**Background**

A clinic with a gait laboratory fits people who have lost a leg at the hip joint. A passive leg makes them throw the pelvis forward at every step. The clinic wants a powered hip and leg prosthesis for the right side, complete from pelvic socket to shoe. Each leg is fitted to one wearer, whose socket shape the clinic supplies. It needs five a year. This is a premium product: function and easy repair matter more than cost.

**Goals**

- Drive the hip with 96 N m at a step's peak and 50 N m sustained, in both directions, and swing it at 300°/s.
- Move the hip from 20° of extension to 130° of flexion, so that the wearer can walk and sit.
- Let the knee bend at least 105°, resist bending with up to 35 N m under control, and return straight.
- Walk for an hour on one charge. The wearer changes the battery without tools.
- Measure the hip's angle and the load in the thigh for gait studies.

**Constraints**

- Wearer up to 100 kg; proof load 2,240 N along the leg (ISO 10328, level P5).
- Hip axis to sole: 800 to 900 mm, set at fitting. Knee axis no more than 380 mm below the hip axis.
- At the hip axis, no more than 75 mm in front of the socket, so that trousers close over it.
- No more than 45 mm outside the socket's outer side, to pass armrests.
- Complete mass up to 10 kg, shoe included.
- The prosthetist aligns and exchanges the lower leg with standard modular fittings: pyramid joints, four-hole plates with M6 on a 36 mm square, and 30 mm tube. Foot 27 cm, shoe size 43.
- Fingers and clothing stay out of the hip's moving parts.
- Indoor use, dry, on level floor, treadmill and chair, with a prosthetist present.

**Design reasoning**

**What loads the leg**

Two cases govern. In the first, the wearer's 2,240 N runs from the hip axis to the ball of the foot, about 100 mm ahead of the shank. In the second, the drive gives 96 N m at the hip.

**1. Keep the motor off the hip axis**

A motor on the hip axis is the simplest drive. Mine is 77 mm across. With a 6 mm mounting plate behind it, it would stand 6 + 77 = 83 mm in front of the socket, and the limit is 75. So the motor hangs in the thigh, 85 mm below the hip axis, and only a slim transmission stays at the hip.

Two equal gears at 85 mm centres would each have a pitch radius of 42.5 mm. The hip axis lies 36 mm ahead of the socket, so they would reach 78.5 mm. Two crossed steel ropes on 52 mm pulleys fit under a cover of 29 mm radius, which reaches 36 + 29 = 65 mm. The top pulleys are fast to the socket. Winding one rope swings the thigh, motor included; the other rope swings it back.

**2. A rope on a very small circle**

The rope runs on a 46 mm circle, so the peak pull is 96 / 0.023 = 4.2 kN. A 4 mm rope of 7 x 19 steel breaks at 12.4 kN, about three times that. The circle is only 11.5 rope diameters, so the rope tires. It is a wear part, changed at the first broken wire. If it parts in mid-step the wearer falls, so before release a rig test at 4.2 kN must set after how many steps both are changed anyway.

Each rope end has a swaged stop sunk in the pulley's rim, which keeps both pulleys to 22 mm of width. At least 80° of rope stay wound at both ends of travel.

There is no separate tensioner. Eight keyways in the top shaft against nine in the pulley give 5° steps. Four in the bottom shaft, 91.25° apart, divide these to 1.25°, or 0.5 mm of rope.

**3. Pulleys overhang their bearings**

A 12 mm lug outside the pulleys would more than halve the load on the needle bearings, but the cover already stands 40 mm outside the socket, and 52 would pass the limit of 45. So the pulleys overhang, and three places pay for it:

- The outer needle bearing takes 4.2 x 63 / 33.5 = 7.9 kN. It is 20 mm wide, and the inner one 14. The shaft is of case-hardened 16MnCr5, since the needles run on it.
- The actuator's output bearing sees 4.2 kN x 29.5 mm = 124 N m. It is a full-complement crossed roller, 50 x 66 x 8. I estimate a static safety of only 1.2 at the peak, too little for jolting steps: a larger one, and room for it, have to be worked out.
- The pyramid joint between hinge and actuator is bent sideways with 210 N m and twisted with 135 (4.2 kN at 59.5 mm, the rope leaning 33°). That is more than such joints are normally proved for. Its pyramid is of hardened stainless steel with a root radius of 3 mm, and two dowels take the twist. If it slips the wearer falls, so it isn't good enough: a screwed and dowelled flange must replace it, which leaves alignment to the joints below. The flange has 22.5 mm of height between bearing housing and actuator; how a key reaches its screws there has to be worked out.

**4. One ratio that gives both torque and speed**

The frameless motor gives 1.48 N m at 24 A and runs 155 rpm per volt on 32.4 V. I take 0.7 as the efficiency of gear and ropes together.

- At 80:1 the peak is 1.48 x 80 x 0.7 = 83 N m, which is too little.
- At 120:1 the unloaded speed is 251°/s, which is too slow.
- At 96:1 the peak is 99 N m, and 300°/s needs 4,800 rpm of the 5,020 that the motor reaches unloaded.

A size 20 strain-wave gear has this ratio within the motor's diameter. It is rated for 52 N m and for 107 at repeated peaks. At 12 A the hip gets 50 N m, with 12² x 0.1 = 14 W of heat in the winding.

**5. Battery behind, knee set back**

Nine 18650 cells hold 32.4 V x 3 Ah = 97 Wh. Laid flat under the electronics, three rows would add 55 mm and put the knee 400 mm below the hip. Upright behind the electronics they cost no height, and the knee axis is at 345 mm.

The thigh is a box of 8 mm plates in 7075-T6 with a 9 mm base. The knee sits 48 mm behind the hip axis, so in standing the weight passes in front of it and holds it on its straight stop. Strain gauges on the four columns beside the side windows are to measure the load.

**6. A knee that only resists**

A second actuator would add 0.6 kg of motor and gear alone, low on the leg, where the hip must swing it. The knee's task is to resist, so it has a magnetic-fluid brake: 67 thin blades round a 24 mm steel core. I estimate 41 N m at 2 A. Rubber stops end the travel at 0 and 120°. A cord and a spring of 42 N bring the knee back with 42 x 0.032 = 1.3 N m, against about 0.5 of drag.

**7. Socket, tube and foot**

The socket is of nylon, 5 mm thick low down and 14 mm at its flat front and seat. A bent 5 mm stainless plate, let into these from inside, spreads the hinge's load. The clinic's own shape has yet to replace the one drawn.

The 30 mm tube has a 2 mm wall. With the load 100 mm ahead it sees 224 N m / 1,155 mm³ + 2,240 / 176 = 207 MPa, against a yield strength of some 500 for 7075-T6; fatigue at the clamps' edges is to be tested. With a 116 mm tube the leg is about 840 mm from hip to sole; 78 to 178 mm covers the range. The carbon foot, its shell and the adapters are bought.

**Making five a year**

- Thigh plates, bearing housing, knee drum, forks and spine: milled from 7075-T6; no castings or moulds.
- Shafts, pulleys, drive flange and actuator housing: turned, then milled, drilled or broached. Pulleys and bottom shaft are of hardened stainless 420.
- Hip covers, socket, battery case and knee shell: sintered in nylon powder, which allows hollow shapes with posts and lips built in.
- Socket's reinforcing plate: laser-cut and bent.
- Bought: motor, gear, bearings, ropes, cells, brake pack, adapters, foot.

**Leads across a moving hip**

- Motor, encoder, hip-angle and pelvic leads run down the inner side, under one clamp, and in at the side window.
- The pelvic lead crosses the hip in a loose loop.
- Strain-gauge plugs have four ways and the bus six, so the two kinds can't be swapped. The two gauge plugs can still be swapped with each other, and so can the six-way ones; each needs its own mark.

**Assembly and service**

1. Bond the plate into the socket; screw on the mounting plate and hinge.
2. Build the actuator: output side first, then gear, rotor, stator and end cover.
3. Screw the thigh box's walls and top together, set the actuator on top, screw its outer mount down from inside the box and its inner one from above, then close the base.
4. Clamp the bearing housing to the actuator's pyramid, hang the module in the hinge, pass the top shaft through and pin it.
5. Fit the cover's back plate, then pulleys and ropes. Block the thigh, let the motor stretch the inner rope with 50 N m, and key the outer pulleys at their tightest step. Repeat once the ropes have bedded in.
6. Fit covers and battery, then knee, tube, foot and shoe, and align on the wearer.

Ropes are reached by taking out two screws and lifting off the cover and its cap. The battery slides out backward on its latch.

**Check against the brief**

- Hip torque: to be tested. Motor and gear should give 99 N m at the peak and 50 sustained; the output bearing and, until the flange replaces it, the hip's pyramid joint are the weak places, and the set screws are checked before each session.
- Hip speed: not shown at 32.4 V, where 314°/s unloaded leave under 5% for the load and sagging cells; and not together with peak torque, since the pack gives 15 A. Missed near the end of the charge: about 260°/s with the cells at 3 V each. So the controller asks for a fresh battery at 3.5 V a cell: 31.5 V still give 305°/s unloaded; whether the leg swings at 300 on either charge is to be tested; if not, the change must come earlier.
- Hip travel: met, 22° and 145°.
- Knee: travel met, 120°. Its 41 N m and its return are to be tested. Without current it hardly resists, and a wearer on a bent knee falls; what holds it then has to be worked out.
- One hour: to be tested; the pack allows a mean of 97 W, or less with that early change. At a steady 2 A the knee's 1.8 Ah last only 54 minutes, so its mean draw is to be measured too. Battery change without tools: met at the hip; missed at the knee, whose own 13 Wh are built in and charged through a socket. Does the clinic accept that?
- Hip angle measured: met, with 14 bits. Thigh load: gauges are drawn, but 1,000 N on their columns' 904 mm² gives a strain of only 15 millionths; what the bridges resolve is to be tested. A port or radio that hands both to the laboratory must be added.
- 2,240 N: to be tested, the nylon socket above all.
- Hip to sole: met by cutting the tube. Knee axis: met, 345 mm.
- In front of the socket: met, 65 mm. Outside it: met, 40 mm.
- Mass: estimated at 8 to 9 kg; to be weighed.
- Foot and shoe size: met. Standard fittings: met in size, with flanks of 15° on every pyramid; at the 14 of a stock cutter the set screws would bear on an edge. The grip of the knee's two, which I make, is to be tested.
- Moving parts covered: missed. The cover is open on its inner side under the hinge, 47 mm wide, and the hinge's own lugs are bare. The thigh sweeps through the place where a rigid guard would stand, so a padded, zipped sleeve from hinge to thigh must close both. Its cut, and how hinge and thigh hold it, have to be worked out. That it stays within the 75 mm, and that neither a finger nor a fold is nipped at any angle, is to be tested.
- Dry indoor use: met; the actuator is not sealed against water.
- Cost: not costed.

Two weak spots lie outside the targets. The hip has no brake, and without power only the gear's drag would slow it. So a relay on the driver board closes when power fails and shorts the motor's phases, which lets the hip sink slowly; how slowly, and how hard the short jolts gear and ropes in a full swing, is to be tested. So are the relay's contacts, which are rated for 25 A: at 300°/s the motor makes 4,800 / 155 = 31 V, and across 0.1 ohm that is up to 310 A, less what the winding's inductance holds back. Contacts for that surge, or resistors, must be found; 31 / 25 = 1.2 ohm in all would spare these contacts, but let the hip sink twelve times as fast. If they burn, the hip is undamped again; if they weld, the drive stays shorted. The hip has no end stops either, which is a miss: only the controller keeps it within its travel. Rubber-faced stops must end that travel at 22° and 145°, even when the leg swings into them at 300°/s, and hold against the motor's peak. In extension the rubber has only the 2° beyond the 20 asked for, and they are too few. I estimate 1.5 kg m² for leg and rotor at the hip: at 300°/s, or 5.2 rad/s, that is 20 J, and stopping it within 2° takes some 600 N m. Where the rubber finds more travel, or what slows the leg before it, has to be worked out.

The model that follows has neither the hip's flange, nor the sleeve, nor the end stops; all three hold up its release, as do the output bearing, the relay and the knee that gives way without current.

design.py (build123d, millimetres) builds the pieces and their assembly, and ends with product, the parts list, where each made piece names the folder of its shop programs. Its other words: bodies: what moves as one, the first standing still; joins: how the copies of a body hold; joints: a tree, each at 0 in the pose drawn; holds_by: the pair that keeps a setting, or hand, or load; stops: copies that meet at the end of a range; couples: gears, screws, belts and cables; springs: their two ends; cables: drawn only; order: each copy with the way it comes from, and how far; show: about six seconds of the product at work; stands: false if it is held, hung or bolted down; mounted: what a wall, door or bench holds; flexes: a piece that bends as the hinge; yearly: how many are made in a year; spec: the ratings, loads, sizes and flows of such a product; drives: what moves each axis; tools: tool points with their payload; unit: two parts of one bought reducer or screw; tolerances: datums, sizes and fits that matter, by piece. Part 1 of 5:

FILE: design.py
"""Powered hip and leg prosthesis, right side: socket, rope-driven hip, damped knee, pylon, carbon foot and shoe."""

import functools
import math
from bisect import bisect
from itertools import accumulate

from build123d import *


# Every link is drawn from its outer side: x forward, y up along the leg, z outward.
FRONT, BACK, UP, DOWN, OUT, IN = (1, 0, 0), (-1, 0, 0), (0, 1, 0), (0, -1, 0), (0, 0, 1), (0, 0, -1)


def polar(radius, angle):
    return radius * math.cos(math.radians(angle)), radius * math.sin(math.radians(angle))


def circle_of(count, diameter, z, first=0.0):
    return [(*polar(diameter / 2, first + k * 360 / count), z) for k in range(count)]


def grid(xs, ys, zs):
    return [(x, y, z) for x in xs for y in ys for z in zs]


def both(size, middle=0):
    return middle - size, middle + size


def moved(points, way, distance):
    return [tuple(p + w * distance for p, w in zip(point, way)) for point in points]


# ---------------------------------------------------------------- Axes and pose
HIP_HEIGHT = 737
THIGH_LEAN, HIP_EXTENDED, ANKLE_BENT = 35, 20, 11
HIP_EXTENSION, HIP_FLEXION, KNEE_FLEXION = 22, 145, 120
ANKLE_RANGE = (-ANKLE_BENT - 10, 4)
SHAFT_DISTANCE = 85
GEAR_RATIO = 96

# ---------------------------------------------------------------- Screws and edges
PITCH = {2: 0.4, 2.5: 0.45, 3: 0.5, 4: 0.7, 5: 0.8, 6: 1, 8: 1.25, 16: 1}  # ISO coarse; M16 is fine
CLEARANCE = {2: 2.4, 2.5: 2.9, 3: 3.4, 4: 4.5, 5: 5.5, 6: 6.6, 8: 9}
CAP_HEAD = {2: 3.8, 2.5: 4.5, 3: 5.5, 4: 7, 5: 8.5, 6: 10, 8: 13}  # ISO 4762
COUNTERBORE = {3: 6, 4: 8, 5: 9.5, 6: 11, 8: 14}
SUNK_HEAD = 2.24  # ISO 10642, in diameters
KEY_FLATS = {2: 1.5, 2.5: 2, 3: 2.5, 4: 3, 5: 4, 6: 5, 8: 6}
M2_THREAD, M3_THREAD, M4_THREAD, M5_THREAD = 5, 7, 10, 8.5  # depth of blind threads
DRILL_POINT = 140
LEAD = 0.5  # lead-in chamfer of seats and spigots
BEVEL = 1  # on the plates' outer edges
SLIP = 0.04  # play of a pilot, taken off the spigot
GRIP = 0.04  # interference of a bearing's outer ring, taken off the bore
NIP = 0.01  # the same on small or thin rings
DOWEL_FIT = 0.02  # a dowel's hole is reamed so much under it, or over it
PRINT_GAP = 0.3

# ---------------------------------------------------------------- Modular pyramid joint (four M8 set screws; M6 on a 36 mm square)
DOME_R, DOME_SUNK, DOME_TOP = 24, 18, 3.4
PYRAMID_NECK, PYRAMID_SHOULDER, PYRAMID_TOP, PYRAMID_D, PYRAMID_HOLE = 12.5, 14, 15, 21.5, 6
PYRAMID_FLANK = 15  # as in the standard; at the 14 of a stock dovetail cutter the set screws would bear on an edge
PYRAMID_ROOT, HIP_PYRAMID_ROOT = 2, 3  # radius in which the flanks run out on the dome
RECEIVER_D, RECEIVER_BORE, RECEIVER_MOUTH, RECEIVER_TOP = 40, 23, 2, 18.5
RECEIVER_ROOM, RECEIVER_CORNER = [(RECEIVER_MOUTH, 22.5), (8, 26.5), (17, 26.5)], 6  # height, width: the head tilts 7 degrees each way in it
RECEIVER_LIP = [(0, RECEIVER_MOUTH), (14, RECEIVER_MOUTH), (RECEIVER_D / 2 - 1.5, RECEIVER_MOUTH + 1)]
PYRAMID_PLATE_T, PYRAMID_SCREW_ROOM, PYRAMID_THREAD = 4, 12, 7.2  # the made pyramids are of hardened steel, each on four M5
GRIP_HEIGHT, GRIP_SCREW, GRIP_LENGTH = 10.5, 8, 12
ADAPTER_SIDE, ADAPTER_HOLES, ADAPTER_CORNER, ADAPTER_T = 50, 36, 4, 4.5
DOUBLE_LENGTH, DOUBLE_WAIST = 65, 30
PYLON_D, PYLON_WALL, PYLON_LENGTH = 30, 2, 116  # standard 30 mm pylon
CLAMP_D, CLAMP_SEAT, CLAMP_TOP, CLAMP_SLIT = 34, 20, 52, 1.5
COLLAR_D, COLLAR_H, COLLAR_EAR, COLLAR_JAW = 41, 13, 22, 7

# ---------------------------------------------------------------- Socket, in the upright pelvis
SOCKET_WALL, SOCKET_RIM, SOCKET_SEAT, SOCKET_FACE, SOCKET_TOP = 5, 3, -27, 36, 205
SOCKET_FLAT = 9  # wall of the flat front and seat under the lamination plate
SOCKET_ROWS = [  # height, back, front, inner side, outer side, fullness, how much wider at the front
    (-40, -135, -25, -78, 16, 2.6, 0.18), (-10, -172, -6, -140, 23, 2.8, 0.12), (30, -196, 14, -205, 30, 3.2, 0.08), (75, -205, 30, -238, 33, 3.6, 0.06),
    (120, -203, 26, -245, 33, 3.2, 0.03), (170, -196, 12, -240, 28, 2.8, 0), (215, -192, 4, -235, 22, 2.6, 0)]
LEG_OPENING = [(-108, -80), (-116, 40), (-185, 100), (-290, 115), (-290, -80)]  # z, y: room for the sound leg
MIDLINE, FRONT_GAP = -112, 36
STRAP_HEIGHTS, STRAP_W, STRAP_T, STRAP_SPAN, STRAP_LAND = (132, 178), 32, 2, 84, 25
STRAP_SCREWS = grid([STRAP_LAND], STRAP_HEIGHTS, both(STRAP_SPAN / 2, MIDLINE))
INSERT_LENGTH = 6

# ---------------------------------------------------------------- Plates and hinge, square to the socket's front face
PLATE_BEND = 117
PLATE_TILT = PLATE_BEND - 90
HINGE_MIDDLE = -3.5
LAMINATION_T, LAMINATION_W, LAMINATION_TOP, LAMINATION_FOOT, LAMINATION_TIP, LAMINATION_R = 5, 64, 66, 70, 36, 5
LAMINATION_MIDDLE, LAMINATION_TAPER, BED_END_ROOM = -18, 16, 3.5
LAMINATION_CORNER, BOND_HOLE, BOND_HOLES, FOOT_HOLES = 12, 8, (-11, 23, 55), (24, 40, 56)
PAD_T, FRONT_PAD, FRONT_PAD_AT, SEAT_PAD, SEAT_PAD_AT = 5, (76, 108), (19, -25), (92, 86), (47, -40)
HINGE_BACK, HINGE_T, HINGE_W, HINGE_SPAN = 30, 6, 57, (-40, 45)
HINGE_LUGS, HINGE_LUG_R, HINGE_ROOT, HINGE_FILLET, HINGE_BLEND = ((7, 19), (-26, -14)), 16, 18, 3.5, 1.5
HINGE_SCREWS = grid([HINGE_T - HINGE_BACK], (33, -29), [HINGE_MIDDLE])
HINGE_TAPS = moved(HINGE_SCREWS, BACK, HINGE_T)
PIN_D, PIN_LENGTH = 5, 30
PINS = [(0, HINGE_LUG_R, sum(lug) / 2) for lug in HINGE_LUGS]
INTERFACE_SPAN, INTERFACE_W, INTERFACE_EAR, INTERFACE_R = (-40, 55), 67, (-64, 2, 46), 4
INTERFACE_BOSS_D, INTERFACE_BOSS = 16, SOCKET_FLAT - 0.5  # they key into the wall and stop short of the lamination plate, so that the screws squeeze the wall
INTERFACE_SCREWS = grid([-HINGE_BACK], (44, 12, -19), (-29, 8))
SENSOR_AT, SENSOR_BOARD, SENSOR_PITCH, SENSOR_CASE = (24, -49), (22, 36), 29, (27, 41, 14.6)
SENSOR_SCREWS = grid([-HINGE_BACK], both(SENSOR_PITCH / 2, SENSOR_AT[0]), [SENSOR_AT[1]])

# ---------------------------------------------------------------- Bearing housing and top shaft, about the hip axis
HOUSING_LUGS, HOUSING_LUG_R, HOUSING_BASE = ((20, 40), (-11, 4)), 17.5, (-25, -17)
HOUSING_BLEND = 2  # at the root of the outer lug, which the ropes bend at every step
HOUSING_RELIEF = 1.5  # a chamfer on the base's rear edge, which clears the roots of the hinge's lugs at full extension
NEEDLE, NEEDLE_WIDTHS = (22, 28), (20, 14)  # HK 2220 beside the pulleys, where a rope's peak gives 7.9 kN, and HK 2214 RS
WASHER_D, WASHER_T = 31, 2.9
ADAPTER_SCREWS = grid(both(ADAPTER_HOLES / 2), [HOUSING_BASE[0]], both(ADAPTER_HOLES / 2))
ADAPTER_THREAD = 10  # through the base; two of these holes run on up the side of the outer lug
BACK_PLATE_SCREWS = grid(both(12), [-19], [HOUSING_LUGS[0][1]])
JOURNAL_D, SEAT_D, SHAFT_BORE = NEEDLE[0] - 0.03, 26, 12
SHAFT_COLLAR_D, SHAFT_COLLAR = 29, 40.5
SHAFT_START, SEAT_START, SHAFT_END = HINGE_LUGS[1][0], 43, 68
SHAFT_KEYWAYS, PULLEY_KEYWAYS = 8, 9  # a vernier of 5 degree steps
FINE_KEYWAYS, FINE_PITCH = 4, 91.25  # on the bottom shaft; they divide each step by four, to 0.5 mm of rope
KEY, KEY_SUNK, KEY_PROUD, KEY_PLAY, KEY_EDGE = 4, 2.2, 1.9, 0.04, 1  # DIN 6885 B, 4 x 4, sunk so that both flanks bear alike, its edges chamfered to clear the roots; its rope loads each key one way only
KEYWAY_ROOT, KEYWAY_CORNER = 1, 1.5  # radii along the floor and at the closed end
KEY_FLOOR = SEAT_D / 2 - KEY_SUNK
CLIP_GROOVE_D, CLIP_GROOVE_W, CLIP_T = 24.9, 1.3, 1.2  # DIN 471, 26 x 1.2

# ---------------------------------------------------------------- Encoders: each magnet stands in aluminium, 3 mm or more from any steel
MAGNET, GLUE = (6, 2.5), 0.05
HIP_HOLDER, ROTOR_HOLDER, HOLDER_STEM = (17, 3, SHAFT_BORE), (9, 5.5, 4), 4  # diameter and height of the head, diameter of the stem
ENCODER_D, ENCODER_T, ENCODER_HOLE, ENCODER_LEAD, SIGNAL_LEAD_D = 22, 1, 10, (0, -5), 3  # the hole passes the lead's plug

# ---------------------------------------------------------------- Rope stage
PULLEY_D, PULLEY_W = 52, 11
# Steel rope, 7 x 19. 96 N m pulls with 4.2 kN, a third of the breaking load. On so small a circle it is a wear part, and is changed at the first broken wire
ROPE_D, ROPE_CIRCLE, GROOVE_R, GROOVE_Z = 4, 46, 2.2, PULLEY_W / 2
STOP_D, STOP_LENGTH, STOP_BORE, STOP_X = 7, 16, 7.2, 21  # the cover has no room for crimped loops, so each end has a swaged stop, sunk in the rim
ROPE_BEND = 12  # from its stop the rope climbs to the groove over a nose of solid metal
NOSE_AT = (STOP_X - ROPE_BEND, math.sqrt((ROPE_CIRCLE / 2 - ROPE_BEND) ** 2 - (STOP_X - ROPE_BEND) ** 2))
NOSE_ANGLE = math.degrees(math.atan2(NOSE_AT[1], NOSE_AT[0]))
STOP_SEAT = (STOP_X, NOSE_AT[1], GROOVE_Z)
KEYWAY_PITCH = 360 / PULLEY_KEYWAYS  # the stop and the spanner's holes lie between keyways
SPANNER_D, SPANNER_HOLES = 3, [(*polar(18, angle), PULLEY_W) for angle in both(2 * KEYWAY_PITCH)]
STACK_MIDDLE, STACK_END = SEAT_START + PULLEY_W, SEAT_START + 2 * PULLEY_W
CLIP_GROOVE = (STACK_END + 0.2, STACK_END + 0.2 + CLIP_GROOVE_W)
TOP_PULLEY_TURNS, BOTTOM_PULLEY_TURNS, TOP_KEY_TURN, BOTTOM_KEY_TURN = (260, 100), (270, 110), 0, 90  # inner, outer; 80 degrees of rope at least stay wound

# ---------------------------------------------------------------- Actuator, about its own axis
MOTOR_D, MOTOR_BACK, MOTOR_FACE = 77, -34, 14.5
SADDLE_R, SADDLE_HALF, SADDLE_BACK, SADDLE_END, SADDLE_RAMP, SADDLE_BLEND = 40.5, 24, -18, 24, 13, 2
SADDLE_FOOT = SADDLE_BACK - SADDLE_BLEND
CROWN_SEAT, CROWN_CORNER, CROWN_DOWEL, CROWN_THROUGH = 37.5, 2, (6, 10), 11  # for the pyramid's own plate
CROWN_TAPS, CROWN_PINS = grid(both(18), [CROWN_SEAT], (-12, 8.5)), grid(both(19.5), [CROWN_SEAT], [-2])
TONGUE_SPAN, TONGUE_END = (-9, 8), -27
SCOOP_D, SCOOP_AT, MOTOR_SLOT_W, MOTOR_SLOT = 16, (35, -20, -0.5), 4, ((36.5, -12, 10.5), (36.5, 8, 10.5))
STATOR_D, STATOR_BORE, STATOR_SPAN, WINDING_HEAD, STATOR_SLOTS, STATOR_SPACER_BORE = 70, 42.4, (-27.5, -9.5), 3.5, 12, 67
ROTOR_D, ROTOR_BORE, ROTOR_POLES, ROTOR_SEAT = 41.4, 30, 20, -18
SPLINE_D, SPLINE_SPAN, CUP_D, CUP_WALL, CUP_BOSS_D, CUP_BOSS = 70, (-5, 2.5), 51, 0.6, 32, (21, 24)  # strain wave component set, size 20
HUB_D, HUB_BORE, HUB_BORE_END, HUB_STEP, HUB_SHOULDER_D, HUB_END = 58, 53, 22.5, 25.3, 54, 33.9
RETAINER_THREAD, RETAINER_BORE, RETAINER_SPAN = 45, 41, (27, 36)  # M45 x 1; it clamps the output bearing's inner ring
ROLLER, ROLLER_START = (50, 66, 8), 26  # full-complement crossed roller bearing CRBS 508 V
ROLLER_JOURNAL, ROLLER_SEAT = ROLLER[0] + NIP, ROLLER[1] + 2 * NIP  # the outer ring slides in, so that nothing is pressed through the rollers
ROLLER_END = ROLLER_START + ROLLER[2]
BALL, FRONT_BALL, REAR_BALL = (8, 16, 5), 10, -26  # 688
# The rear bearing locates the rotor both ways against the wave generator's thrust: it lies between the end cover's shoulder and a spiral retaining ring
SPIRAL_D, SPIRAL_WALL, SPIRAL_T, SPIRAL_GAP, SPIRAL_GROOVE_W = 16.7, 1.4, 0.46, 3, 0.6
SPIRAL_GROOVE = (REAR_BALL + BALL[2], REAR_BALL + BALL[2] + SPIRAL_GROOVE_W)
RING_T, RING_FOOT = 7, -36
RING_SCREWS = circle_of(16, 68, MOTOR_FACE, 11.25)
SPLINE_HOLES, SPLINE_SCREWS = (circle_of(16, 62, z) for z in SPLINE_SPAN)
RING_FEET = grid(both(26), [RING_FOOT], [MOTOR_FACE + RING_T / 2])
SEAT_DEPTH = 3.2  # counterbore for M3
FLANGE_D, FLANGE_RIM, FLANGE_CONE_D, FLANGE_FACE, FLANGE_HUB_D = 75.5, (32.7, 35.5), 46, 42.5, 40
FLANGE_THREAD, FLANGE_PITCH, FLANGE_SKIRT, THREAD_RELIEF = 70, 1, 26.5, 1.7
RECESS_D, RECESS_FLOOR, PILOT_D, CUP_BORE = 32, 36.5, 14, 16
RACE_ROOM_D, RACE_ROOM_TOP = 59, RETAINER_SPAN[1] + 0.4
NUT_SPAN, NUT_BORE = (23, 32.5), 61
FLANGE_CIRCLE, FLANGE_DOWEL, FLANGE_DOWEL_TOP = 24, (5, 26), 41  # four dowels tie clamp, flange and bottom shaft together, and catch the flexspline if it slips
FLANGE_SCREWS, FLANGE_DOWELS = circle_of(4, FLANGE_CIRCLE, RECESS_FLOOR), circle_of(4, FLANGE_CIRCLE, RECESS_FLOOR, 45)
FLANGE_HEAD_D, FLANGE_HEAD_DEPTH = 7.6, 5.5
NUT_NOTCHES, RETAINER_NOTCHES = circle_of(4, FLANGE_D, NUT_SPAN[0], 45), circle_of(4, HUB_SHOULDER_D, RETAINER_SPAN[1])
SHAFT_SCREW, SHAFT_SCREW_SEAT = 8, 46  # class 12.9 at 30 N m: 22 kN keeps the shaft's face shut to 110 N m, and the rope tilts it with 92
DOWEL_POSITION = 0.02  # zone of position for the dowels' holes in clamp, flange and bottom shaft, each cut in one set-up
# The flexspline's boss is squeezed between clamp and flange by the four M4 and the shaft's M8 with 44 kN, and its two faces grip with 125 N m; its dowel holes leave room for their maker's scatter
CUP_DOWEL_HOLE = 5.06
SHAFT_DOWEL_HOLE = (FLANGE_DOWEL[0] + SLIP, FLANGE_DOWEL_TOP + 0.5 - RECESS_FLOOR)
CLAMP_PILOT_END, CLAMP_DOWELS = RECESS_FLOOR - 0.5, circle_of(4, FLANGE_CIRCLE, CUP_BOSS[0], 45)
WAVE_BORE, WAVE_FLAT = 12, 5.2
COVER_RIM, COVER_FACE, COVER_CROWN_D, COVER_SPIGOT, COVER_BOSS_D, COVER_BOSS_END = -36, -39.5, 67, -32.5, 24, -19
COVER_SCREWS = circle_of(16, 73.5, MOTOR_BACK, 11.25)
PLUG_D, PLUG_FLOOR, PLUG_END, PLUG_GROOVE = 28, -34.6, -35, (25.6, -38, -36)
ENCODER_SEAT = PLUG_FLOOR + ENCODER_T
LEAD_SLOT_W, LEAD_SLOT = 6, ((24, 12, COVER_FACE), (24, 4, COVER_FACE))
CAP_RADII, CAP_ANGLES, CAP_HEIGHT, CAP_WALL = (19, 32), (-25, 62), 9, 1.4
CAP_SCREWS = [(*polar(22, 53), COVER_FACE), (*polar(29, -17), COVER_FACE)]
STAND_T, STAND_R, STAND_ROOT, STAND_FILLET, STAND_CORNER, STAND_FOOT = 5, 16, 17.5, 2.5, 2, (29.5, -23, -48)
STAND_SCREWS = grid(both(24), [STAND_FOOT[1]], [(STAND_FOOT[2] + COVER_FACE) / 2])

# ---------------------------------------------------------------- Pulley cover, about the hip axis
SHELL_R, SHELL_WALL, SHELL_SPAN, SHELL_EDGE, SHELL_SEAM = 29, 2, (HOUSING_LUGS[0][1], 73), 3, -20
SHROUD_R, SHROUD_SPAN, SHROUD_CONE_END, SHROUD_GAP = 41, (15, 37), 48, 47  # it is open under the hinge
SHROUD_THROAT_D, SHROUD_FOOT_GAP = 65, 38  # the web inside and the foot end in blunt edges
BACK_PLATE_T, EAR_T = 2.5, 2
SHELL_SCREWS = grid(both(23.5), [-40], [SHELL_SPAN[0]])
HIP_LEAD_HOLE, SENSOR_COLLAR = (14, -37), (ENCODER_D + 0.2, ENCODER_D + 3, 1.2)
HIP_LEAD_ANGLE, HIP_LEAD_SUNK = -70, 0.8  # the sensor's lead is glued into a channel in the red cap, clear of the top shaft's keyed end

# ---------------------------------------------------------------- Chassis, from the middle of the top plate's underside
CHASSIS_W, CHASSIS_HALF, CHASSIS_H, CHASSIS_MIDDLE = 82, MOTOR_D / 2, 95, -7
PLATE_T, BASE_T = 8, 9
MOTOR_HEIGHT = PLATE_T - RING_FOOT
SIDE_BACK, SIDE_SLOPE, SIDE_BLEND, SIDE_WINDOW, WINDOW_R = -54, 15, 25, (-17, 19, -75, -19), 5
BASE_BACK, BASE_CORNER = -74, 15
CRADLE_D, DRAIN_D, DRAIN, FRONT_HOLE = MOTOR_D + 0.4, 4, (0, PLATE_T, 0), (CHASSIS_HALF, 7 - CHASSIS_H, 0)
LEG_LINE = (-48, -8)
SIDE_MIDDLE, FRONT_MIDDLE = (CHASSIS_W - PLATE_T) / 2, CHASSIS_HALF - PLATE_T / 2
TOP_SCREWS = grid(both(FRONT_MIDDLE), [PLATE_T], both(SIDE_MIDDLE)) + grid([FRONT_MIDDLE], [PLATE_T], both(13))
BASE_SCREWS = grid((-48, -8, FRONT_MIDDLE), [-CHASSIS_H - BASE_T], both(SIDE_MIDDLE))
FRONT_SCREWS = grid([FRONT_MIDDLE - 1], (-34, -66), both(CHASSIS_W / 2))
KNEE_ADAPTER_SCREWS = grid(both(ADAPTER_HOLES / 2, LEG_LINE[0]), [-CHASSIS_H - BASE_T], both(ADAPTER_HOLES / 2, LEG_LINE[1]))
CATCH = (-34, -27, 18, 1.5)  # from, to, width, depth: pocket for the battery's latch
RAIL_Y, RAIL_W, RAIL_DEPTH, RAIL_END = -79, 4, 2, -15  # the battery's low rails run in grooves, so it goes in only one way up
LEADS = {"pelvis": (-10, 3.5), "motor": (2, 4), "hip angle": (8.5, SIGNAL_LEAD_D), "encoder": (13.5, SIGNAL_LEAD_D)}  # x on the inner side plate, diameter
LEAD_CLAMP, LEAD_CLAMP_AT, LEAD_CLAMP_THREAD = (47, 9, 5.5), (1.5, -10, -CHASSIS_W / 2), 5.5
LEAD_CLAMP_SCREWS = grid(both(18.5, LEAD_CLAMP_AT[0]), [LEAD_CLAMP_AT[1]], [LEAD_CLAMP_AT[2]])
GAUGE, GAUGE_COLUMNS, GAUGE_TURNS = (3, 5, 0.3), (-36, 22.5), {-62: 0, -56: 90}  # on each column one gauge along the load and one across it: a half bridge
GAUGES = grid(GAUGE_COLUMNS, GAUGE_TURNS, both(CHASSIS_W / 2 - PLATE_T))

# ---------------------------------------------------------------- Boards
BOARD_T, BOARD_SCREW, BOARD_HOLE, BOARD_INSET, BOARD_R, SPACER_H, SPACER_D = 1.6, 2.5, 2.7, 3.5, 2, 3, 5
BOARD_THREAD = 4.3
DRIVER_SIZE, DRIVER_AT = (54, 80), (CHASSIS_HALF - PLATE_T, -42, -6)
CONTROL_SIZE, CONTROL_AT = (32, 74), (7, -46, CHASSIS_W / 2 - PLATE_T)
BRIDGE_SIZE, BRIDGE_AT = (22, 52), (13, -CHASSIS_H, 0)
SIGNAL_PLUG, POWER_PLUG, MOTOR_PLUG = (4.3, 6.5), (10.2, 5.2, 17), (13, 5.4, 17)  # JST GH; XT30; MR30
RELAY, RELAY_AT = (17.5, 14, 13.5), (0, -4)  # on the driver board; it shorts the motor's phases when power fails
DRIVER_PLUGS = {"J1": (14, 35.5, 0), "J2": (0, 17, 0), "J3": (-8, -36, 0), "J4": (8, -36, 0)}  # x, y, turn
PLUG_PINS = {"J1": (2, 5, 1.8), "J2": (3, 3.5, 1.9)}  # count, pitch, hole
CONTROL_PLUGS = {"J1": (7, 12, 0), "J2": (0, 22, 0), "J3": (-7, 12, 0), "J4": (0, 2, 0)}
BRIDGE_PLUGS = {"J1": (-6, 12.5, 90), "J2": (-6, 0, 90), "J3": (-6, -12.5, 90)}
SENSOR_PLUGS = {"J1": (0, -7, 0)}
SIGNAL_WAYS, GAUGE_WAYS = 6, 4  # the strain bridges' plugs are narrower, so that they can't be swapped with the bus

# ---------------------------------------------------------------- Battery
FACE_START, FACE_TOP, FACE_BOTTOM = SIDE_BACK - PRINT_GAP, -PRINT_GAP, -CHASSIS_H
FACE_ROWS = [(FACE_BOTTOM, -75, 36), (FACE_TOP, -81, 40)]  # height, back, half width
FACE_DROP, FACE_WALL = 12, 1.8
BUTTON_D, BUTTON_Y, LAMP_D, LAMP_Y, PANEL_W, PANEL_BACK = 19, -43, 11, -25, 28, -81
BUTTON_H, BUTTON_SUNK = 2.6, 2  # lamp and power button lie in wells, where a seat can't press them
BUTTON_SEAT = BUTTON_H + BUTTON_SUNK
PANEL_SEAM, GRIP_RIBS, GRIP_RIB_D = (0.8, 0.5), (-52, -49, -46), 1.6  # the seam's width and depth; the ribs on the latch
CASE_FRONT, CASE_HALF, CASE_WALL = -10.5, 30, 1.8
LATCH_W, LATCH_T, LATCH_ROOT, LATCH_BARB = 14, 2.6, -14, 1.3  # 7 N frees it
CASE_LEAD, RAIL_NOSE = (2.5, 1.5), 7
CELL_D, CELL_LENGTH, CELL_PITCH, PACK_X = 18.4, 66, 18.3, -40.5  # nine 18650 cells
DOCK, DOCK_AT = (9, 14, 16), (-5.5, -CHASSIS_H, 8)
BLADE, BLADE_Y, BLADE_Z = (6.5, 5, 0.8), 7.5, 3  # the pack's two contacts, which reach so far into the dock
DOCK_SCREWS = grid([DOCK_AT[0]], [-CHASSIS_H], both(12, DOCK_AT[2]))

# ---------------------------------------------------------------- Knee, about its axis
DRUM_R, DRUM_HALF, NECK_HALF, NECK_TOP, LUG_AT, DRUM_FILLET = 31, 21.5, 18, 38, (33, -23), 5.5
NECK_SEAT = NECK_TOP - PYRAMID_PLATE_T
KNEE_PYRAMID_HOLES, KNEE_PILOT = (12, 15.5), (12, 1.5)
FILL_PORTS, FILL_HOLE = grid(both(11), [NECK_SEAT], [0]), (2, 13)  # the closed brake is filled and bled through them
KNEE_BALL = (40, 52, 7)  # 6808
KNEE_BALL_START = DRUM_HALF - KNEE_BALL[2]
# The flux goes from the core through a pole plate, across the blades' 66 gaps and back by the other pole plate; both carriers are non-magnetic, so none passes the blades by
# 2 A in 250 turns give 1.6 T in the core and 0.7 T in the fluid, which brakes with 41 N m
BLADE_BORE, BLADE_HALF, STATOR_CARRIER, BLADE_TIP_GAP = 49.4, 8, (32, 36), 0.5
BLADE_COUNT, BLADE_T = 15, 0.9  # 67 blades of 0.2 mm, 0.04 apart; drawn as fewer, with as much steel and fluid
SEAL_BARB = 0.3  # the gland is half open toward the fluid, and the seal is stretched over this lip
BLADE_PINS, BLADE_PIN_D, BLADE_PIN_LENGTH = circle_of(6, sum(STATOR_CARRIER) / 2, BLADE_HALF), 2, 2.5  # they key the stator carrier to the pole plates
BLADE_PIN_HOLE = 2.1  # the carrier's epoxy fills the play, so that all the pins bear
CORE_D, CORE_PILOT, CORE_PILOT_LENGTH = 24, 10, 4
POLE_D, POLE_DISC_END, POLE_GROOVE, POLE_SPIGOT_D, POLE_SCREW_SEAT = 49.2, 13.8, (46, 9.5, 12.2), 16, 17
POLE_SCREWS = circle_of(4, 29, DRUM_HALF, 45)
COIL_LEAD, COIL_LEAD_D, FORK_LEAD_D = (0, -14), 3, 7
FORK_R, FORK_SPAN, FORK_TAIL, FORK_BOSS_D = 34, (22, 27), (22, -97), 44
FORK_SCREWS = grid(both(13), (-50, -88), [FORK_SPAN[0]])
SPINE_R, SPINE_FRONT, SPINE_BACK, SPINE_FOOT, SPINE_FOOT_HALF, SPINE_BOSS = 33, 31, -33, -179, 18.5, (32, 39, 2.2)
SPINE_SEAT = SPINE_FOOT - SPINE_BOSS[2]
SPINE_END = SPINE_SEAT - PYRAMID_PLATE_T
SPINE_POCKETS = [(0, -52, -104, 20), (1, -99, -168, 37)]  # floor, top, bottom, width
POCKET_R = 6.5
SPINE_LEAD_HOLE, HALL_AT, HALL_D = (-2, -104, FORK_SPAN[0]), (-5, -SPINE_R, 6), 6
SPRING_X, SPRING_BORE, SPRING_SEAT, SPRING_FLOOR, SPRING_SPOT_D = 10, 15, -38, -174, 20
SPRING_D, SPRING_WIRE, SPRING_FITTED, SPRING_FREE, SPRING_COILS = 14.4, 1.5, 122, 171, 28  # 42 N as fitted: 1.3 N m on the straight knee, against 0.5 of drag
MOUTH_D, MOUTH_THREAD = 16, 8
FAIRLEAD_THREAD, FAIRLEAD_HEAD, FAIRLEAD_BORE, FAIRLEAD_MOUTH, PLUNGER_LENGTH = 6, (19, 2.5), 3, 2.5, 6
CORD_D, CORD_X, CORD_HOLE, CORD_MOUTH, CORD_SLOT, KNOT_D, KNOT_DEPTH = 1.2, 28, 2, 4.5, 6, 5, 6.5
BUMPER, BUMPER_T, BUMPER_X, BUMPER_Z, BUMPER_POCKET = (6, 14), 3, 28, 12.5, (7.4, 16)
OVERTRAVEL = 1  # degrees past straight: the pads have given a sixth, and the drum's lug lies flat on the spine
KNEE_GAUGES = grid(both(16, -2), [-109], [FORK_SPAN[0]])
CHARGE_AT, CHARGE_SOCKET, CHARGE_HOLE = (-24, -70, 0), (9, 11), 12.5  # the hole lets the plug's grip in
SHIN_WALL, SHIN_EAR_R, SHIN_RIM = SPINE_BOSS[2], 32, -24
SHIN_ROWS = [  # height, back, front, half width, corner
    (SPINE_FOOT - SHIN_WALL, -24, 23, 25, 6), (-143, -30.5, 26.5, 27.3, 9), (-105, -36.5, 30, 29.4, 10), (-68, -41, 33.5, 29.7, 9), (-35, -38.5, 36, 29.6, 6), (0, -37, 37, 29.6, 5), (35, -37, 37, 29.6, 5)]
SHIN_PAD_D, SHIN_PADS = 8, grid(both(14), (-30, -70), both(FORK_SPAN[1]))  # they bear on the forks

# ---------------------------------------------------------------- Foot and shoe, from the foot's pyramid
ANKLE_RISE, LEAF_W, LEAF_T, CURL_AT, CURL_R, INSOLE, SHELL_SOLE = 5, 44, 5, (-28, -50), 27, -124, 4
CURL_FROM_ADAPTER = (Rot(0, 0, ANKLE_BENT) * Pos(CURL_AT)).position  # the spring's top lies square to the pylon
LEAF_TOP, LEAF_START, LEAF_END = CURL_FROM_ADAPTER.Y + CURL_R + LEAF_T / 2, CURL_FROM_ADAPTER.X, 21
LEAF_BOLTS, TOE_BOLTS = grid((-9, 12), [LEAF_TOP - LEAF_T], [0]), grid([92], [INSOLE + SHELL_SOLE], both(11))
SHOE_ROWS = [  # height, heel, toe, half width, how much wider at the front
    (INSOLE, -90, 192, 43, 0.24), (-113, -90, 188, 43, 0.23), (-102, -89, 173, 41, 0.2), (-91, -87, 127, 38, 0.09), (-77, -85, 76, 36, 0), (-61, -83, 47, 35, 0), (-48, -81, 39, 34, 0)]
SOLE_ROWS = [(-152, -95, 197, 47, 0.22), (-138, -95, 198, 47, 0.22), (INSOLE, -93, 195, 45, 0.24)]
TREAD = [(-110, -143), (-50, -147), (40, -145), (110, -146), (162, -139), (204, -127)]
COLLAR_LINE = [(-105, -50), (-77, -57), (-45, -72), (-10, -70), (25, -58), (55, -48)]
SHOE_T, SHELL_TOP = 3, -58
SOCK_ROWS = [(-64, -67, 24, 27), (-40, -68, 20, 28), (-14, -68, 16, 30)]


# ================================================================ Frames
HIP = Pos(0, 0, HIP_HEIGHT) * Rot(0, THIGH_LEAN, 0) * Rot(90, 0, 0)
PELVIS = HIP * Rot(0, 0, HIP_EXTENDED)
PLATE = PELVIS * Rot(0, 0, -PLATE_TILT)
MOTOR = HIP * Pos(0, -SHAFT_DISTANCE)
CHASSIS = MOTOR * Pos(0, -MOTOR_HEIGHT, CHASSIS_MIDDLE)
THIGH_END = -CHASSIS_H - BASE_T - ADAPTER_T
DOME_SPACING = DOUBLE_LENGTH + 2 * RECEIVER_MOUTH
KNEE = CHASSIS * Pos(LEG_LINE[0], THIGH_END - DOME_SPACING - NECK_TOP, LEG_LINE[1])
ANKLE = KNEE * Pos(0, SPINE_END - PYLON_LENGTH - 2 * CLAMP_SEAT)
FOOT_TOP = ANKLE * Pos(0, -ANKLE_RISE)
FOOT = FOOT_TOP * Rot(0, 0, ANKLE_BENT)


def facing(point, way):
    """A place at the point, with its z along the way."""
    return Plane(point, x_dir=OUT if way in (FRONT, BACK) else FRONT, z_dir=way).location


def places(points, way):
    return [facing(point, way) for point in points]


def on_chassis(points):
    """Points of the actuator, seen from the chassis."""
    return [(x, y + MOTOR_HEIGHT, z - CHASSIS_MIDDLE) for x, y, z in points]


def board_holes(size):
    return grid(both(size[0] / 2 - BOARD_INSET), both(size[1] / 2 - BOARD_INSET), [0])


def board_feet(seat, size):
    return [tuple((seat * Pos(hole)).position) for hole in board_holes(size)]


DRIVER_SEAT = facing(DRIVER_AT, BACK)
CONTROL_SEAT = facing(CONTROL_AT, IN)
BRIDGE_SEAT = facing(BRIDGE_AT, UP)
SENSOR_SEAT = facing((-HINGE_BACK, *SENSOR_AT), FRONT) * Rot(0, 0, 180)
SENSOR_HOLES = grid([0], both(SENSOR_PITCH / 2), [0])


# ================================================================ Features
def outline(points, plane=Plane.XY):
    with BuildSketch(plane) as sketch:
        with BuildLine():
            Polyline(*points, close=True)
        make_face()
    return sketch.sketch


def turned(profile, mode=Mode.ADD):
    """Revolves a profile of (radius, z) about z."""
    revolve(outline(profile, Plane.XZ), Axis.Z, mode=mode)


def chamfered(profile):
    """Cuts each corner of a profile that has a third number by that much."""
    points = []
    for before, corner, after in zip(profile[-1:] + profile[:-1], profile, profile[1:] + profile[:1]):
        at = Vector(corner[:2])
        cuts = [at + (Vector(other[:2]) - at).normalized() * corner[2] for other in (before, after)] if len(corner) > 2 else [at]
        points += [(p.X, p.Y) for p in cuts]
    return points


def rod(d, z0, z1, at=(0, 0), mode=Mode.ADD):
    with Locations((*at, (z0 + z1) / 2)):
        Cylinder(d / 2, abs(z1 - z0), mode=mode)


def tube(bore, d, z0, z1, mode=Mode.ADD):
    turned([(bore / 2, z0), (d / 2, z0), (d / 2, z1), (bore / 2, z1)], mode)


def block(xs, ys, zs, mode=Mode.ADD):
    with Locations(tuple(sum(span) / 2 for span in (xs, ys, zs))):
        Box(*(abs(span[1] - span[0]) for span in (xs, ys, zs)), mode=mode)


def panel(place, width, height, corner, thickness, mode=Mode.ADD):
    """A rounded rectangle, extruded from a place along its z."""
    with BuildSketch(Plane(place)) as sketch:
        RectangleRounded(width, height, corner)
    extrude(sketch.sketch, thickness, mode=mode)


def prism(points, z0, z1, mode=Mode.ADD):
    extrude(outline(points, Plane.XY.offset(z0)), z1 - z0, dir=OUT, mode=mode)


def sector(radii, angles, z0, z1, mode=Mode.ADD):
    (r0, r1), plane = radii, Plane.XZ.rotated((0, 0, angles[0]))
    revolve(outline([(r0, z0), (r1, z0), (r1, z1), (r0, z1)], plane), Axis.Z, angles[1] - angles[0], mode=mode)


def drilled(points, way, d, depth):
    """Holes in a face that looks along the way."""
    with Locations(places(points, way)):
        Cylinder(d / 2, depth, align=(Align.CENTER, Align.CENTER, Align.MAX), mode=Mode.SUBTRACT)


def coned(points, way, d, depth):
    with Locations(places(points, way)):
        Cone(0, d / 2, depth, align=(Align.CENTER, Align.CENTER, Align.MAX), mode=Mode.SUBTRACT)


def point_length(d):
    return d / 2 / math.tan(math.radians(DRILL_POINT / 2))


def core_depth(size, depth):
    return depth + 2 * PITCH[size]


def tapped(points, way, size, depth):
    """Blind tapped holes: thread, core hole and the drill's point."""
    core = size - PITCH[size]
    drilled(points, way, size, depth)
    drilled(points, way, core, core_depth(size, depth))
    coned(moved(points, way, -core_depth(size, depth)), way, core, point_length(core))


def counterbored(points, way, size, depth, seat):
    drilled(points, way, CLEARANCE[size], depth)
    drilled(points, way, COUNTERBORE[size], seat)


def countersunk(points, way, size, depth):
    drilled(points, way, CLEARANCE[size], depth)
    coned(points, way, SUNK_HEAD * size, SUNK_HEAD * size / 2)


def lead_in(points, way, d):
    coned(points, way, d + 2 * LEAD, d / 2 + LEAD)


def slotted(ends, way, width, depth):
    """A slot with round ends, its floor at the two points."""
    a, b = map(Vector, ends)
    with BuildSketch(Plane((a + b) / 2, x_dir=b - a, z_dir=way)) as sketch:
        SlotCenterToCenter((b - a).length, width)
    extrude(sketch.sketch, depth, mode=Mode.SUBTRACT)


def oval(y, x0, x1, z0, z1, fullness, flare=0.0):
    """A level section between an ellipse (2) and a box (6); with flare it is wider at the front."""
    power = lambda v: math.copysign(abs(v) ** (2 / fullness), v)
    unit = [(power(math.cos(k * math.pi / 200)), power(math.sin(k * math.pi / 200))) for k in range(401)]
    fine = [Vector((x0 + x1 + u * (x1 - x0)) / 2, y, (z0 + z1 + v * (z1 - z0) * (1 + flare * u)) / 2) for u, v in unit]
    run = [0, *accumulate(math.dist(a, b) for a, b in zip(unit, unit[1:]))]
    spots = [(bisect(run, s := run[-1] * k / 24) - 1, s) for k in range(24)]
    points = [fine[i] + (fine[i + 1] - fine[i]) * ((s - run[i]) / (run[i + 1] - run[i])) for i, s in spots]
    return Face(Wire([Edge.make_spline(points, periodic=True, parameters=list(range(25)))]))


def shrunk(rows, wall):
    """The rows (height, then two pairs of sides) of the room inside a wall."""
    near = lambda k: (rows[max(k - 1, 0)], rows[min(k + 1, len(rows) - 1)])
    slope = lambda k, i: (near(k)[1][i] - near(k)[0][i]) / (near(k)[1][0] - near(k)[0][0])
    return [(row[0], *(row[i] + wall * math.hypot(1, slope(k, i)) * (1 if i % 2 else -1) for i in range(1, 5)), *row[5:]) for k, row in enumerate(rows)]


def dome(place):
    """The spherical seat under a pyramid, standing on a place."""
    with BuildPart(mode=Mode.PRIVATE) as seat:
        with Locations((0, 0, -DOME_SUNK)):
            Sphere(DOME_R)
        rod(2 * DOME_R, 0, DOME_TOP, mode=Mode.INTERSECT)
    add(place * seat.part)


def pyramid_half(z):
    return PYRAMID_NECK / 2 + (z - DOME_TOP) * math.tan(math.radians(PYRAMID_FLANK))


def pyramid(place, root=PYRAMID_ROOT):
    """A male pyramid with a waisted neck, on its dome."""
    widest = pyramid_half(PYRAMID_SHOULDER)
    half = [(PYRAMID_D, 0), (PYRAMID_D, DOME_TOP), (PYRAMID_NECK / 2, DOME_TOP), (widest, PYRAMID_SHOULDER), (widest + PYRAMID_SHOULDER - PYRAMID_TOP, PYRAMID_TOP)]
    with BuildSketch(mode=Mode.PRIVATE) as side:
        Polygon(*half, *((-x, z) for x, z in half[::-1]), align=None)
        fillet([v for v in side.vertices() if abs(abs(v.X) - PYRAMID_NECK / 2) < 0.01], root)
    with BuildPart(mode=Mode.PRIVATE) as head:
        rod(PYRAMID_D, 0, PYRAMID_TOP)
        for plane in (Plane.XZ, Plane.YZ):
            extrude(plane * side.sketch, PYRAMID_D, both=True, mode=Mode.INTERSECT)
        rod(PYRAMID_HOLE, PYRAMID_TOP - PYRAMID_HOLE, PYRAMID_TOP, mode=Mode.SUBTRACT)
    dome(place)
    add(place * head.part)


# The outer ends of the four set screws, square to the pyramid's flanks
GRIPS = [Rot(0, 0, turn) * Pos(pyramid_half(GRIP_HEIGHT), 0, GRIP_HEIGHT) * Rot(0, 90 + PYRAMID_FLANK, 0) * Pos(0, 0, GRIP_LENGTH) for turn in (0, 90, 180, 270)]


def receiver(place, depth=RECEIVER_TOP):
    """Hollows a female pyramid: bore, room for the head, spherical seat and four tapped holes."""
    with BuildPart(mode=Mode.PRIVATE) as room:
        for z, width in RECEIVER_ROOM:
            with BuildSketch(Plane.XY.offset(z)):
                RectangleRounded(width, width, RECEIVER_CORNER)
        loft(ruled=True)
    add(place * room.part, mode=Mode.SUBTRACT)
    with Locations(place):
        rod(RECEIVER_BORE, 0, depth, mode=Mode.SUBTRACT)
        with Locations((0, 0, -DOME_SUNK)):
            Sphere(DOME_R + 0.02, mode=Mode.SUBTRACT)
        with Locations(GRIPS):
            rod(GRIP_SCREW, -GRIP_LENGTH, 3, mode=Mode.SUBTRACT)


def pyramid_screw_seats(points):
    """Countersinks in a pyramid's plate, and room for the heads beside its dome."""
    drilled(points, IN, PYRAMID_SCREW_ROOM, DOME_TOP)
    countersunk(points, OUT, 5, PYRAMID_PLATE_T)


# ================================================================ Socket and hinge
def front_face_x(y, distance):
    """Where a plane that far behind the hip axis, and parallel to the hinge, passes the height y."""
    return (y * math.sin(math.radians(PLATE_TILT)) - distance) / math.cos(math.radians(PLATE_TILT))


def seat_wedge(inset):
    """All that lies above the socket's flat seat and behind its flat front."""
    seat, face = SOCKET_SEAT + inset, SOCKET_FACE + inset
    with BuildSketch() as sketch:
        Polygon((-300, seat), (front_face_x(seat, face), seat), (front_face_x(300, face), 300), (-300, 300), align=None)
        fillet(sketch.vertices().group_by(Axis.Y)[0].sort_by(Axis.X)[-1], LAMINATION_R + LAMINATION_T + SOCKET_FLAT - inset)
    return sketch.sketch


def socket_body(inset, rim, flat):
    """The wall is thick under the seat and thins toward the waist."""
    with BuildPart(mode=Mode.PRIVATE) as body:
        loft([oval(*row) for row in shrunk(SOCKET_ROWS, inset)[:3] + shrunk(SOCKET_ROWS, (inset + rim) / 2)[3:4] + shrunk(SOCKET_ROWS, rim)[4:]])
        extrude(seat_wedge(flat), 300, both=True, mode=Mode.INTERSECT)
    return body.part


# The bend of the lamination plate: the face of its upright leg, and the height at which the bend begins
LAMINATION_FACE = -SOCKET_FACE - SOCKET_FLAT
LAMINATION_TURN = 180 - PLATE_BEND
BEND_CENTRE_Y = SOCKET_SEAT + SOCKET_FLAT + LAMINATION_T + LAMINATION_R
BEND_CENTRE = (Rot(0, 0, PLATE_TILT) * Pos(front_face_x(BEND_CENTRE_Y, LAMINATION_T + LAMINATION_R - LAMINATION_FACE), BEND_CENTRE_Y)).position
LAMINATION_SEAT = Pos(BEND_CENTRE.X, BEND_CENTRE.Y, LAMINATION_MIDDLE) * Rot(0, 0, -LAMINATION_TURN) * Plane((LAMINATION_R, 0, 0), x_dir=DOWN, z_dir=FRONT).location
LAMINATION_TAPS = moved(INTERFACE_SCREWS, FRONT, LAMINATION_FACE + HINGE_BACK)


def foot_outline(side=0.0, end=0.0):
    half = [(0, LAMINATION_W / 2 + side), (LAMINATION_TAPER + end, LAMINATION_W / 2 + side), (LAMINATION_FOOT + end, LAMINATION_TIP / 2 + side)]
    return [(x, -y) for x, y in half] + half[::-1]


def bent_plate(side=0.0, end=0.0, inward=0.0):
    """The lamination plate without its holes, or its bed in the socket, which is so much larger."""
    across = both(LAMINATION_W / 2 + side, LAMINATION_MIDDLE)
    with BuildPart(mode=Mode.PRIVATE) as bend:
        sector((LAMINATION_R - inward, LAMINATION_R + LAMINATION_T), (-LAMINATION_TURN, 0), *across)
    with BuildPart(mode=Mode.PRIVATE) as plate:
        block((LAMINATION_FACE - LAMINATION_T - inward, LAMINATION_FACE), (BEND_CENTRE.Y, LAMINATION_TOP + end), across)
        fillet(plate.edges().filter_by(Axis.X).group_by(Axis.Y)[-1], LAMINATION_CORNER)
        add(Pos(BEND_CENTRE.X, BEND_CENTRE.Y) * bend.part)
        with BuildSketch(Plane(LAMINATION_SEAT).offset(-inward)):
            Polygon(*foot_outline(side, end), align=None)
        extrude(amount=LAMINATION_T + inward)
    return plate.part


def make_socket():
    to_pelvis = Rot(0, 0, -PLATE_TILT)
    with BuildPart() as socket:
        add(socket_body(0, 0, 0))
        for x, y, z in STRAP_SCREWS:
            panel(facing((x, y, z), BACK), 22, STRAP_W + 2, 5, 30)
        add(socket_body(SOCKET_WALL, SOCKET_RIM, SOCKET_FLAT + LAMINATION_T), mode=Mode.SUBTRACT)
        block((-300, 100), (SOCKET_TOP, 300), (-300, 100), Mode.SUBTRACT)
        with BuildSketch(Plane.ZY) as opening:
            Polygon(*LEG_OPENING, align=None)
            fillet([v for v in opening.vertices() if 0 < v.Y < LEG_OPENING[3][1]], 90)
        extrude(amount=300, both=True, mode=Mode.SUBTRACT)
        block((-60, 100), (0, 300), both(FRONT_GAP / 2, MIDLINE), Mode.SUBTRACT)
        add(to_pelvis * bent_plate(PRINT_GAP, BED_END_ROOM, 1), mode=Mode.SUBTRACT)  # the plate lies flush with the inside
        for points, d in ((HINGE_TAPS, INTERFACE_BOSS_D + 2 * PRINT_GAP), (INTERFACE_SCREWS, CLEARANCE[5] + PRINT_GAP)):
            with Locations([to_pelvis * place for place in places(points, BACK)]):
                rod(d, 0, -LAMINATION_FACE - HINGE_BACK + 1, mode=Mode.SUBTRACT)
        drilled(STRAP_SCREWS, FRONT, 5, INSERT_LENGTH + 1.5)
    return socket.part


def make_lamination_plate():
    with BuildPart() as plate:
        add(bent_plate())
        with BuildSketch(Plane(LAMINATION_SEAT)):
            with Locations([(x, 0) for x in FOOT_HOLES]):
                Circle(BOND_HOLE / 2)
        extrude(amount=LAMINATION_T, mode=Mode.SUBTRACT)
        drilled(grid([LAMINATION_FACE], BOND_HOLES, [LAMINATION_MIDDLE]), FRONT, BOND_HOLE, LAMINATION_T)
        drilled(LAMINATION_TAPS, FRONT, 5, LAMINATION_T)
    return plate.part


def make_front_pad():
    with BuildPart() as pad:
        panel(Pos(), *FRONT_PAD, 10, PAD_T)
    return pad.part

def make_seat_pad():
    with BuildPart() as pad:
        panel(Pos(), *SEAT_PAD, 20, PAD_T)
    return pad.part


def make_strap():
    with BuildPart() as strap:
        panel(Pos(), STRAP_SPAN + 20, STRAP_W, 5, STRAP_T)
        panel(Pos(0, 0, STRAP_T), 44, STRAP_W + 6, 6, 7)
        block((-4, 4), both(STRAP_W / 2 - 2), (STRAP_T + 4, STRAP_T + 7), Mode.SUBTRACT)
        drilled(grid(both(STRAP_SPAN / 2), [0], [STRAP_T]), OUT, CLEARANCE[4], STRAP_T)
    return strap.part


def make_interface_plate():
    (low, high), (ear, ear_low, ear_high), (inner, outer) = INTERFACE_SPAN, INTERFACE_EAR, both(INTERFACE_W / 2, HINGE_MIDDLE)
    with BuildPart() as plate:
        with BuildSketch(Plane.ZY.offset(HINGE_BACK)) as face:
            Polygon((inner, low), (outer, low), (outer, high), (inner, high), (inner, ear_high), (ear, ear_high), (ear, ear_low), (inner, ear_low), align=None)
            fillet(face.vertices(), INTERFACE_R + 0.5)
        extrude(amount=SOCKET_FACE - HINGE_BACK)
        with Locations(places(moved(HINGE_TAPS, BACK, SOCKET_FACE - HINGE_BACK), BACK)):
            rod(INTERFACE_BOSS_D, 0, INTERFACE_BOSS)
        drilled(HINGE_TAPS, FRONT, 8, 20)
        countersunk(INTERFACE_SCREWS, FRONT, 5, 20)
        drilled(SENSOR_SCREWS, FRONT, BOARD_SCREW, SOCKET_FACE - HINGE_BACK)
    return plate.part


def make_top_hinge():
    face = HINGE_T - HINGE_BACK
    with BuildPart() as hinge:
        with BuildSketch(mode=Mode.PRIVATE) as lug:
            with BuildLine():
                upper = Line((face, HINGE_ROOT), polar(HINGE_LUG_R, 85))
                ThreePointArc(upper @ 1, (HINGE_LUG_R, 0), polar(HINGE_LUG_R, -85))
                Polyline(polar(HINGE_LUG_R, -85), (face, -HINGE_ROOT), (face, HINGE_SPAN[0]), (-HINGE_BACK, HINGE_SPAN[0]), (-HINGE_BACK, HINGE_SPAN[1]), (face, HINGE_SPAN[1]), upper @ 0)
            make_face()
            fillet([v for v in lug.vertices() if abs(abs(v.Y) - HINGE_ROOT) < 0.01], HINGE_FILLET)
        with BuildSketch(mode=Mode.PRIVATE) as plan:
            with Locations((-HINGE_BACK, HINGE_MIDDLE)):
                Rectangle(HINGE_T, HINGE_W, align=(Align.MIN, Align.CENTER))
            for z0, z1 in HINGE_LUGS:
                with Locations((face, z0)):
                    Rectangle(2 * HINGE_BACK, z1 - z0, align=Align.MIN)
            fillet(plan.vertices().group_by(Axis.X)[1].sort_by(Axis.Y)[1:-1], HINGE_BLEND)
        extrude(lug.sketch, HINGE_W, both=True)
        extrude(Plane.XZ * plan.sketch, HINGE_W, both=True, mode=Mode.INTERSECT)
        chamfer(hinge.faces().filter_by(Axis.X).filter_by_position(Axis.X, face - 0.1, face + 0.1).sort_by(SortBy.AREA)[-1].outer_wire().edges(), BEVEL)
        rod(NEEDLE[0], *both(HINGE_W), mode=Mode.SUBTRACT)
        lead_in([(0, 0, HINGE_LUGS[0][1])], OUT, NEEDLE[0])
        drilled(moved(PINS, UP, 1), UP, PIN_D, 2 * HINGE_LUG_R + 2)
        countersunk(HINGE_SCREWS, FRONT, 8, HINGE_T)
    return hinge.part


KEYWAY_SPAN = (SEAT_START - KEYWAY_CORNER, SHAFT_END + KEY)
TOP_KEYWAYS = [k * 360 / SHAFT_KEYWAYS for k in range(SHAFT_KEYWAYS)]
BOTTOM_KEYWAYS = [BOTTOM_KEY_TURN + k * FINE_PITCH for k in range(FINE_KEYWAYS)]


def keyways(turns):
    """Open keyways along the pulleys' seat, which end in the shoulder; their turns are counted from x."""
    with BuildPart(mode=Mode.PRIVATE) as keyway:
        panel(facing((KEY_FLOOR, 0, sum(KEYWAY_SPAN) / 2), FRONT), KEYWAY_SPAN[1] - KEYWAY_SPAN[0], KEY + KEY_PLAY, KEYWAY_CORNER, RECESS_D / 2)
        fillet(keyway.edges().group_by(Axis.X)[0], KEYWAY_ROOT)
    add([Rot(0, 0, turn) * keyway.part for turn in turns], mode=Mode.SUBTRACT)


def pulley_seat(start):
    """The profile of a shaft's end, from the shoulder on: seat and circlip groove."""
    r = (SEAT_D - SLIP) / 2
    return [(r, start), (r, CLIP_GROOVE[0]), (CLIP_GROOVE_D / 2, CLIP_GROOVE[0]), (CLIP_GROOVE_D / 2, CLIP_GROOVE[1]), (r, CLIP_GROOVE[1]), (r, SHAFT_END, LEAD)]


TOP_SHAFT = chamfered([
    (SHAFT_BORE / 2, SHAFT_START), (JOURNAL_D / 2, SHAFT_START, 1), (JOURNAL_D / 2, SHAFT_COLLAR), (SHAFT_COLLAR_D / 2, SHAFT_COLLAR), (SHAFT_COLLAR_D / 2, SEAT_START),
    *pulley_seat(SEAT_START), (HIP_HOLDER[0] / 2, SHAFT_END), (HIP_HOLDER[0] / 2, SHAFT_END - HIP_HOLDER[1]), (SHAFT_BORE / 2, SHAFT_END - HIP_HOLDER[1], LEAD)])


def make_top_shaft():
    # The needles run on its ground journal, so it has a case of 60 HRC; the core and the teeth between the keyways stay tough
    with BuildPart() as shaft:
        turned(TOP_SHAFT)
        keyways(TOP_KEYWAYS)
        drilled(PINS, UP, PIN_D, 2 * HINGE_LUG_R)
    return shaft.part


def holder_profile(head_d, head_h, stem_d):
    """A magnet's holder, from the shoulder that it stops on."""
    head, stem, pocket, floor = (head_d - 2 * GLUE) / 2, (stem_d - GLUE) / 2, (MAGNET[0] + GLUE) / 2, head_h - MAGNET[1]
    return chamfered([(0, -HOLDER_STEM), (stem, -HOLDER_STEM, 0.3), (stem, 0), (head, 0), (head, head_h, 0.3), (pocket, head_h), (pocket, floor), (0, floor)])


def make_hip_magnet_holder():
    with BuildPart() as holder:
        turned(holder_profile(*HIP_HOLDER))
    return holder.part


def make_spring_pin():
    with BuildPart() as pin:
        turned(chamfered([(1.4, -PIN_LENGTH / 2), (PIN_D / 2, -PIN_LENGTH / 2, LEAD), (PIN_D / 2, PIN_LENGTH / 2, LEAD), (1.4, PIN_LENGTH / 2)]))
    return pin.part


def make_sensor_case():
    width, length, height = SENSOR_CASE
    with BuildPart() as case:
        panel(Pos(), width, length, 4, height)
        fillet(case.edges().group_by(Axis.Z)[-1], 1.5)
        panel(Pos(), width - 3, length - 3, 2.5, height - 1.6, Mode.SUBTRACT)
        for x, y, _ in SENSOR_HOLES:
            rod(5.6, SPACER_H + BOARD_T, height - 1, (x, y))
        drilled(moved(SENSOR_HOLES, OUT, height), OUT, CLEARANCE[2.5], height)
        panel(Pos(*SENSOR_PLUGS["J1"][:2], height), 10, 5.5, 1.5, -2, Mode.SUBTRACT)  # it passes the lead's plug
    return case.part


# ================================================================ Rope stage
GROOVE_FLOOR = (ROPE_CIRCLE - ROPE_D) / 2
PULLEY = chamfered([(SEAT_D / 2, 0), (PULLEY_D / 2, 0, LEAD), (PULLEY_D / 2, PULLEY_W, LEAD), (SEAT_D / 2, PULLEY_W, 0.3)])


def rope_groove(centre, floor, angle):
    """A groove with a round floor, swung so far about a centre."""
    with BuildSketch(Plane((*centre, GROOVE_Z), x_dir=FRONT, z_dir=DOWN), mode=Mode.PRIVATE) as section:
        SlotOverall(PULLEY_D / 4, 2 * GROOVE_R, align=(Align.MIN, Align.CENTER))
    revolve(Pos(floor, 0) * section.sketch, Axis((*centre, 0), OUT), angle, mode=Mode.SUBTRACT)


def pulley_keyways():
    with BuildSketch(mode=Mode.PRIVATE) as sketch:
        with PolarLocations(0, PULLEY_KEYWAYS, KEYWAY_PITCH / 2):
            RectangleRounded(SEAT_D / 2 + KEY_PROUD, KEY + KEY_PLAY, KEYWAY_ROOT, align=(Align.MIN, Align.CENTER))
    return sketch.sketch
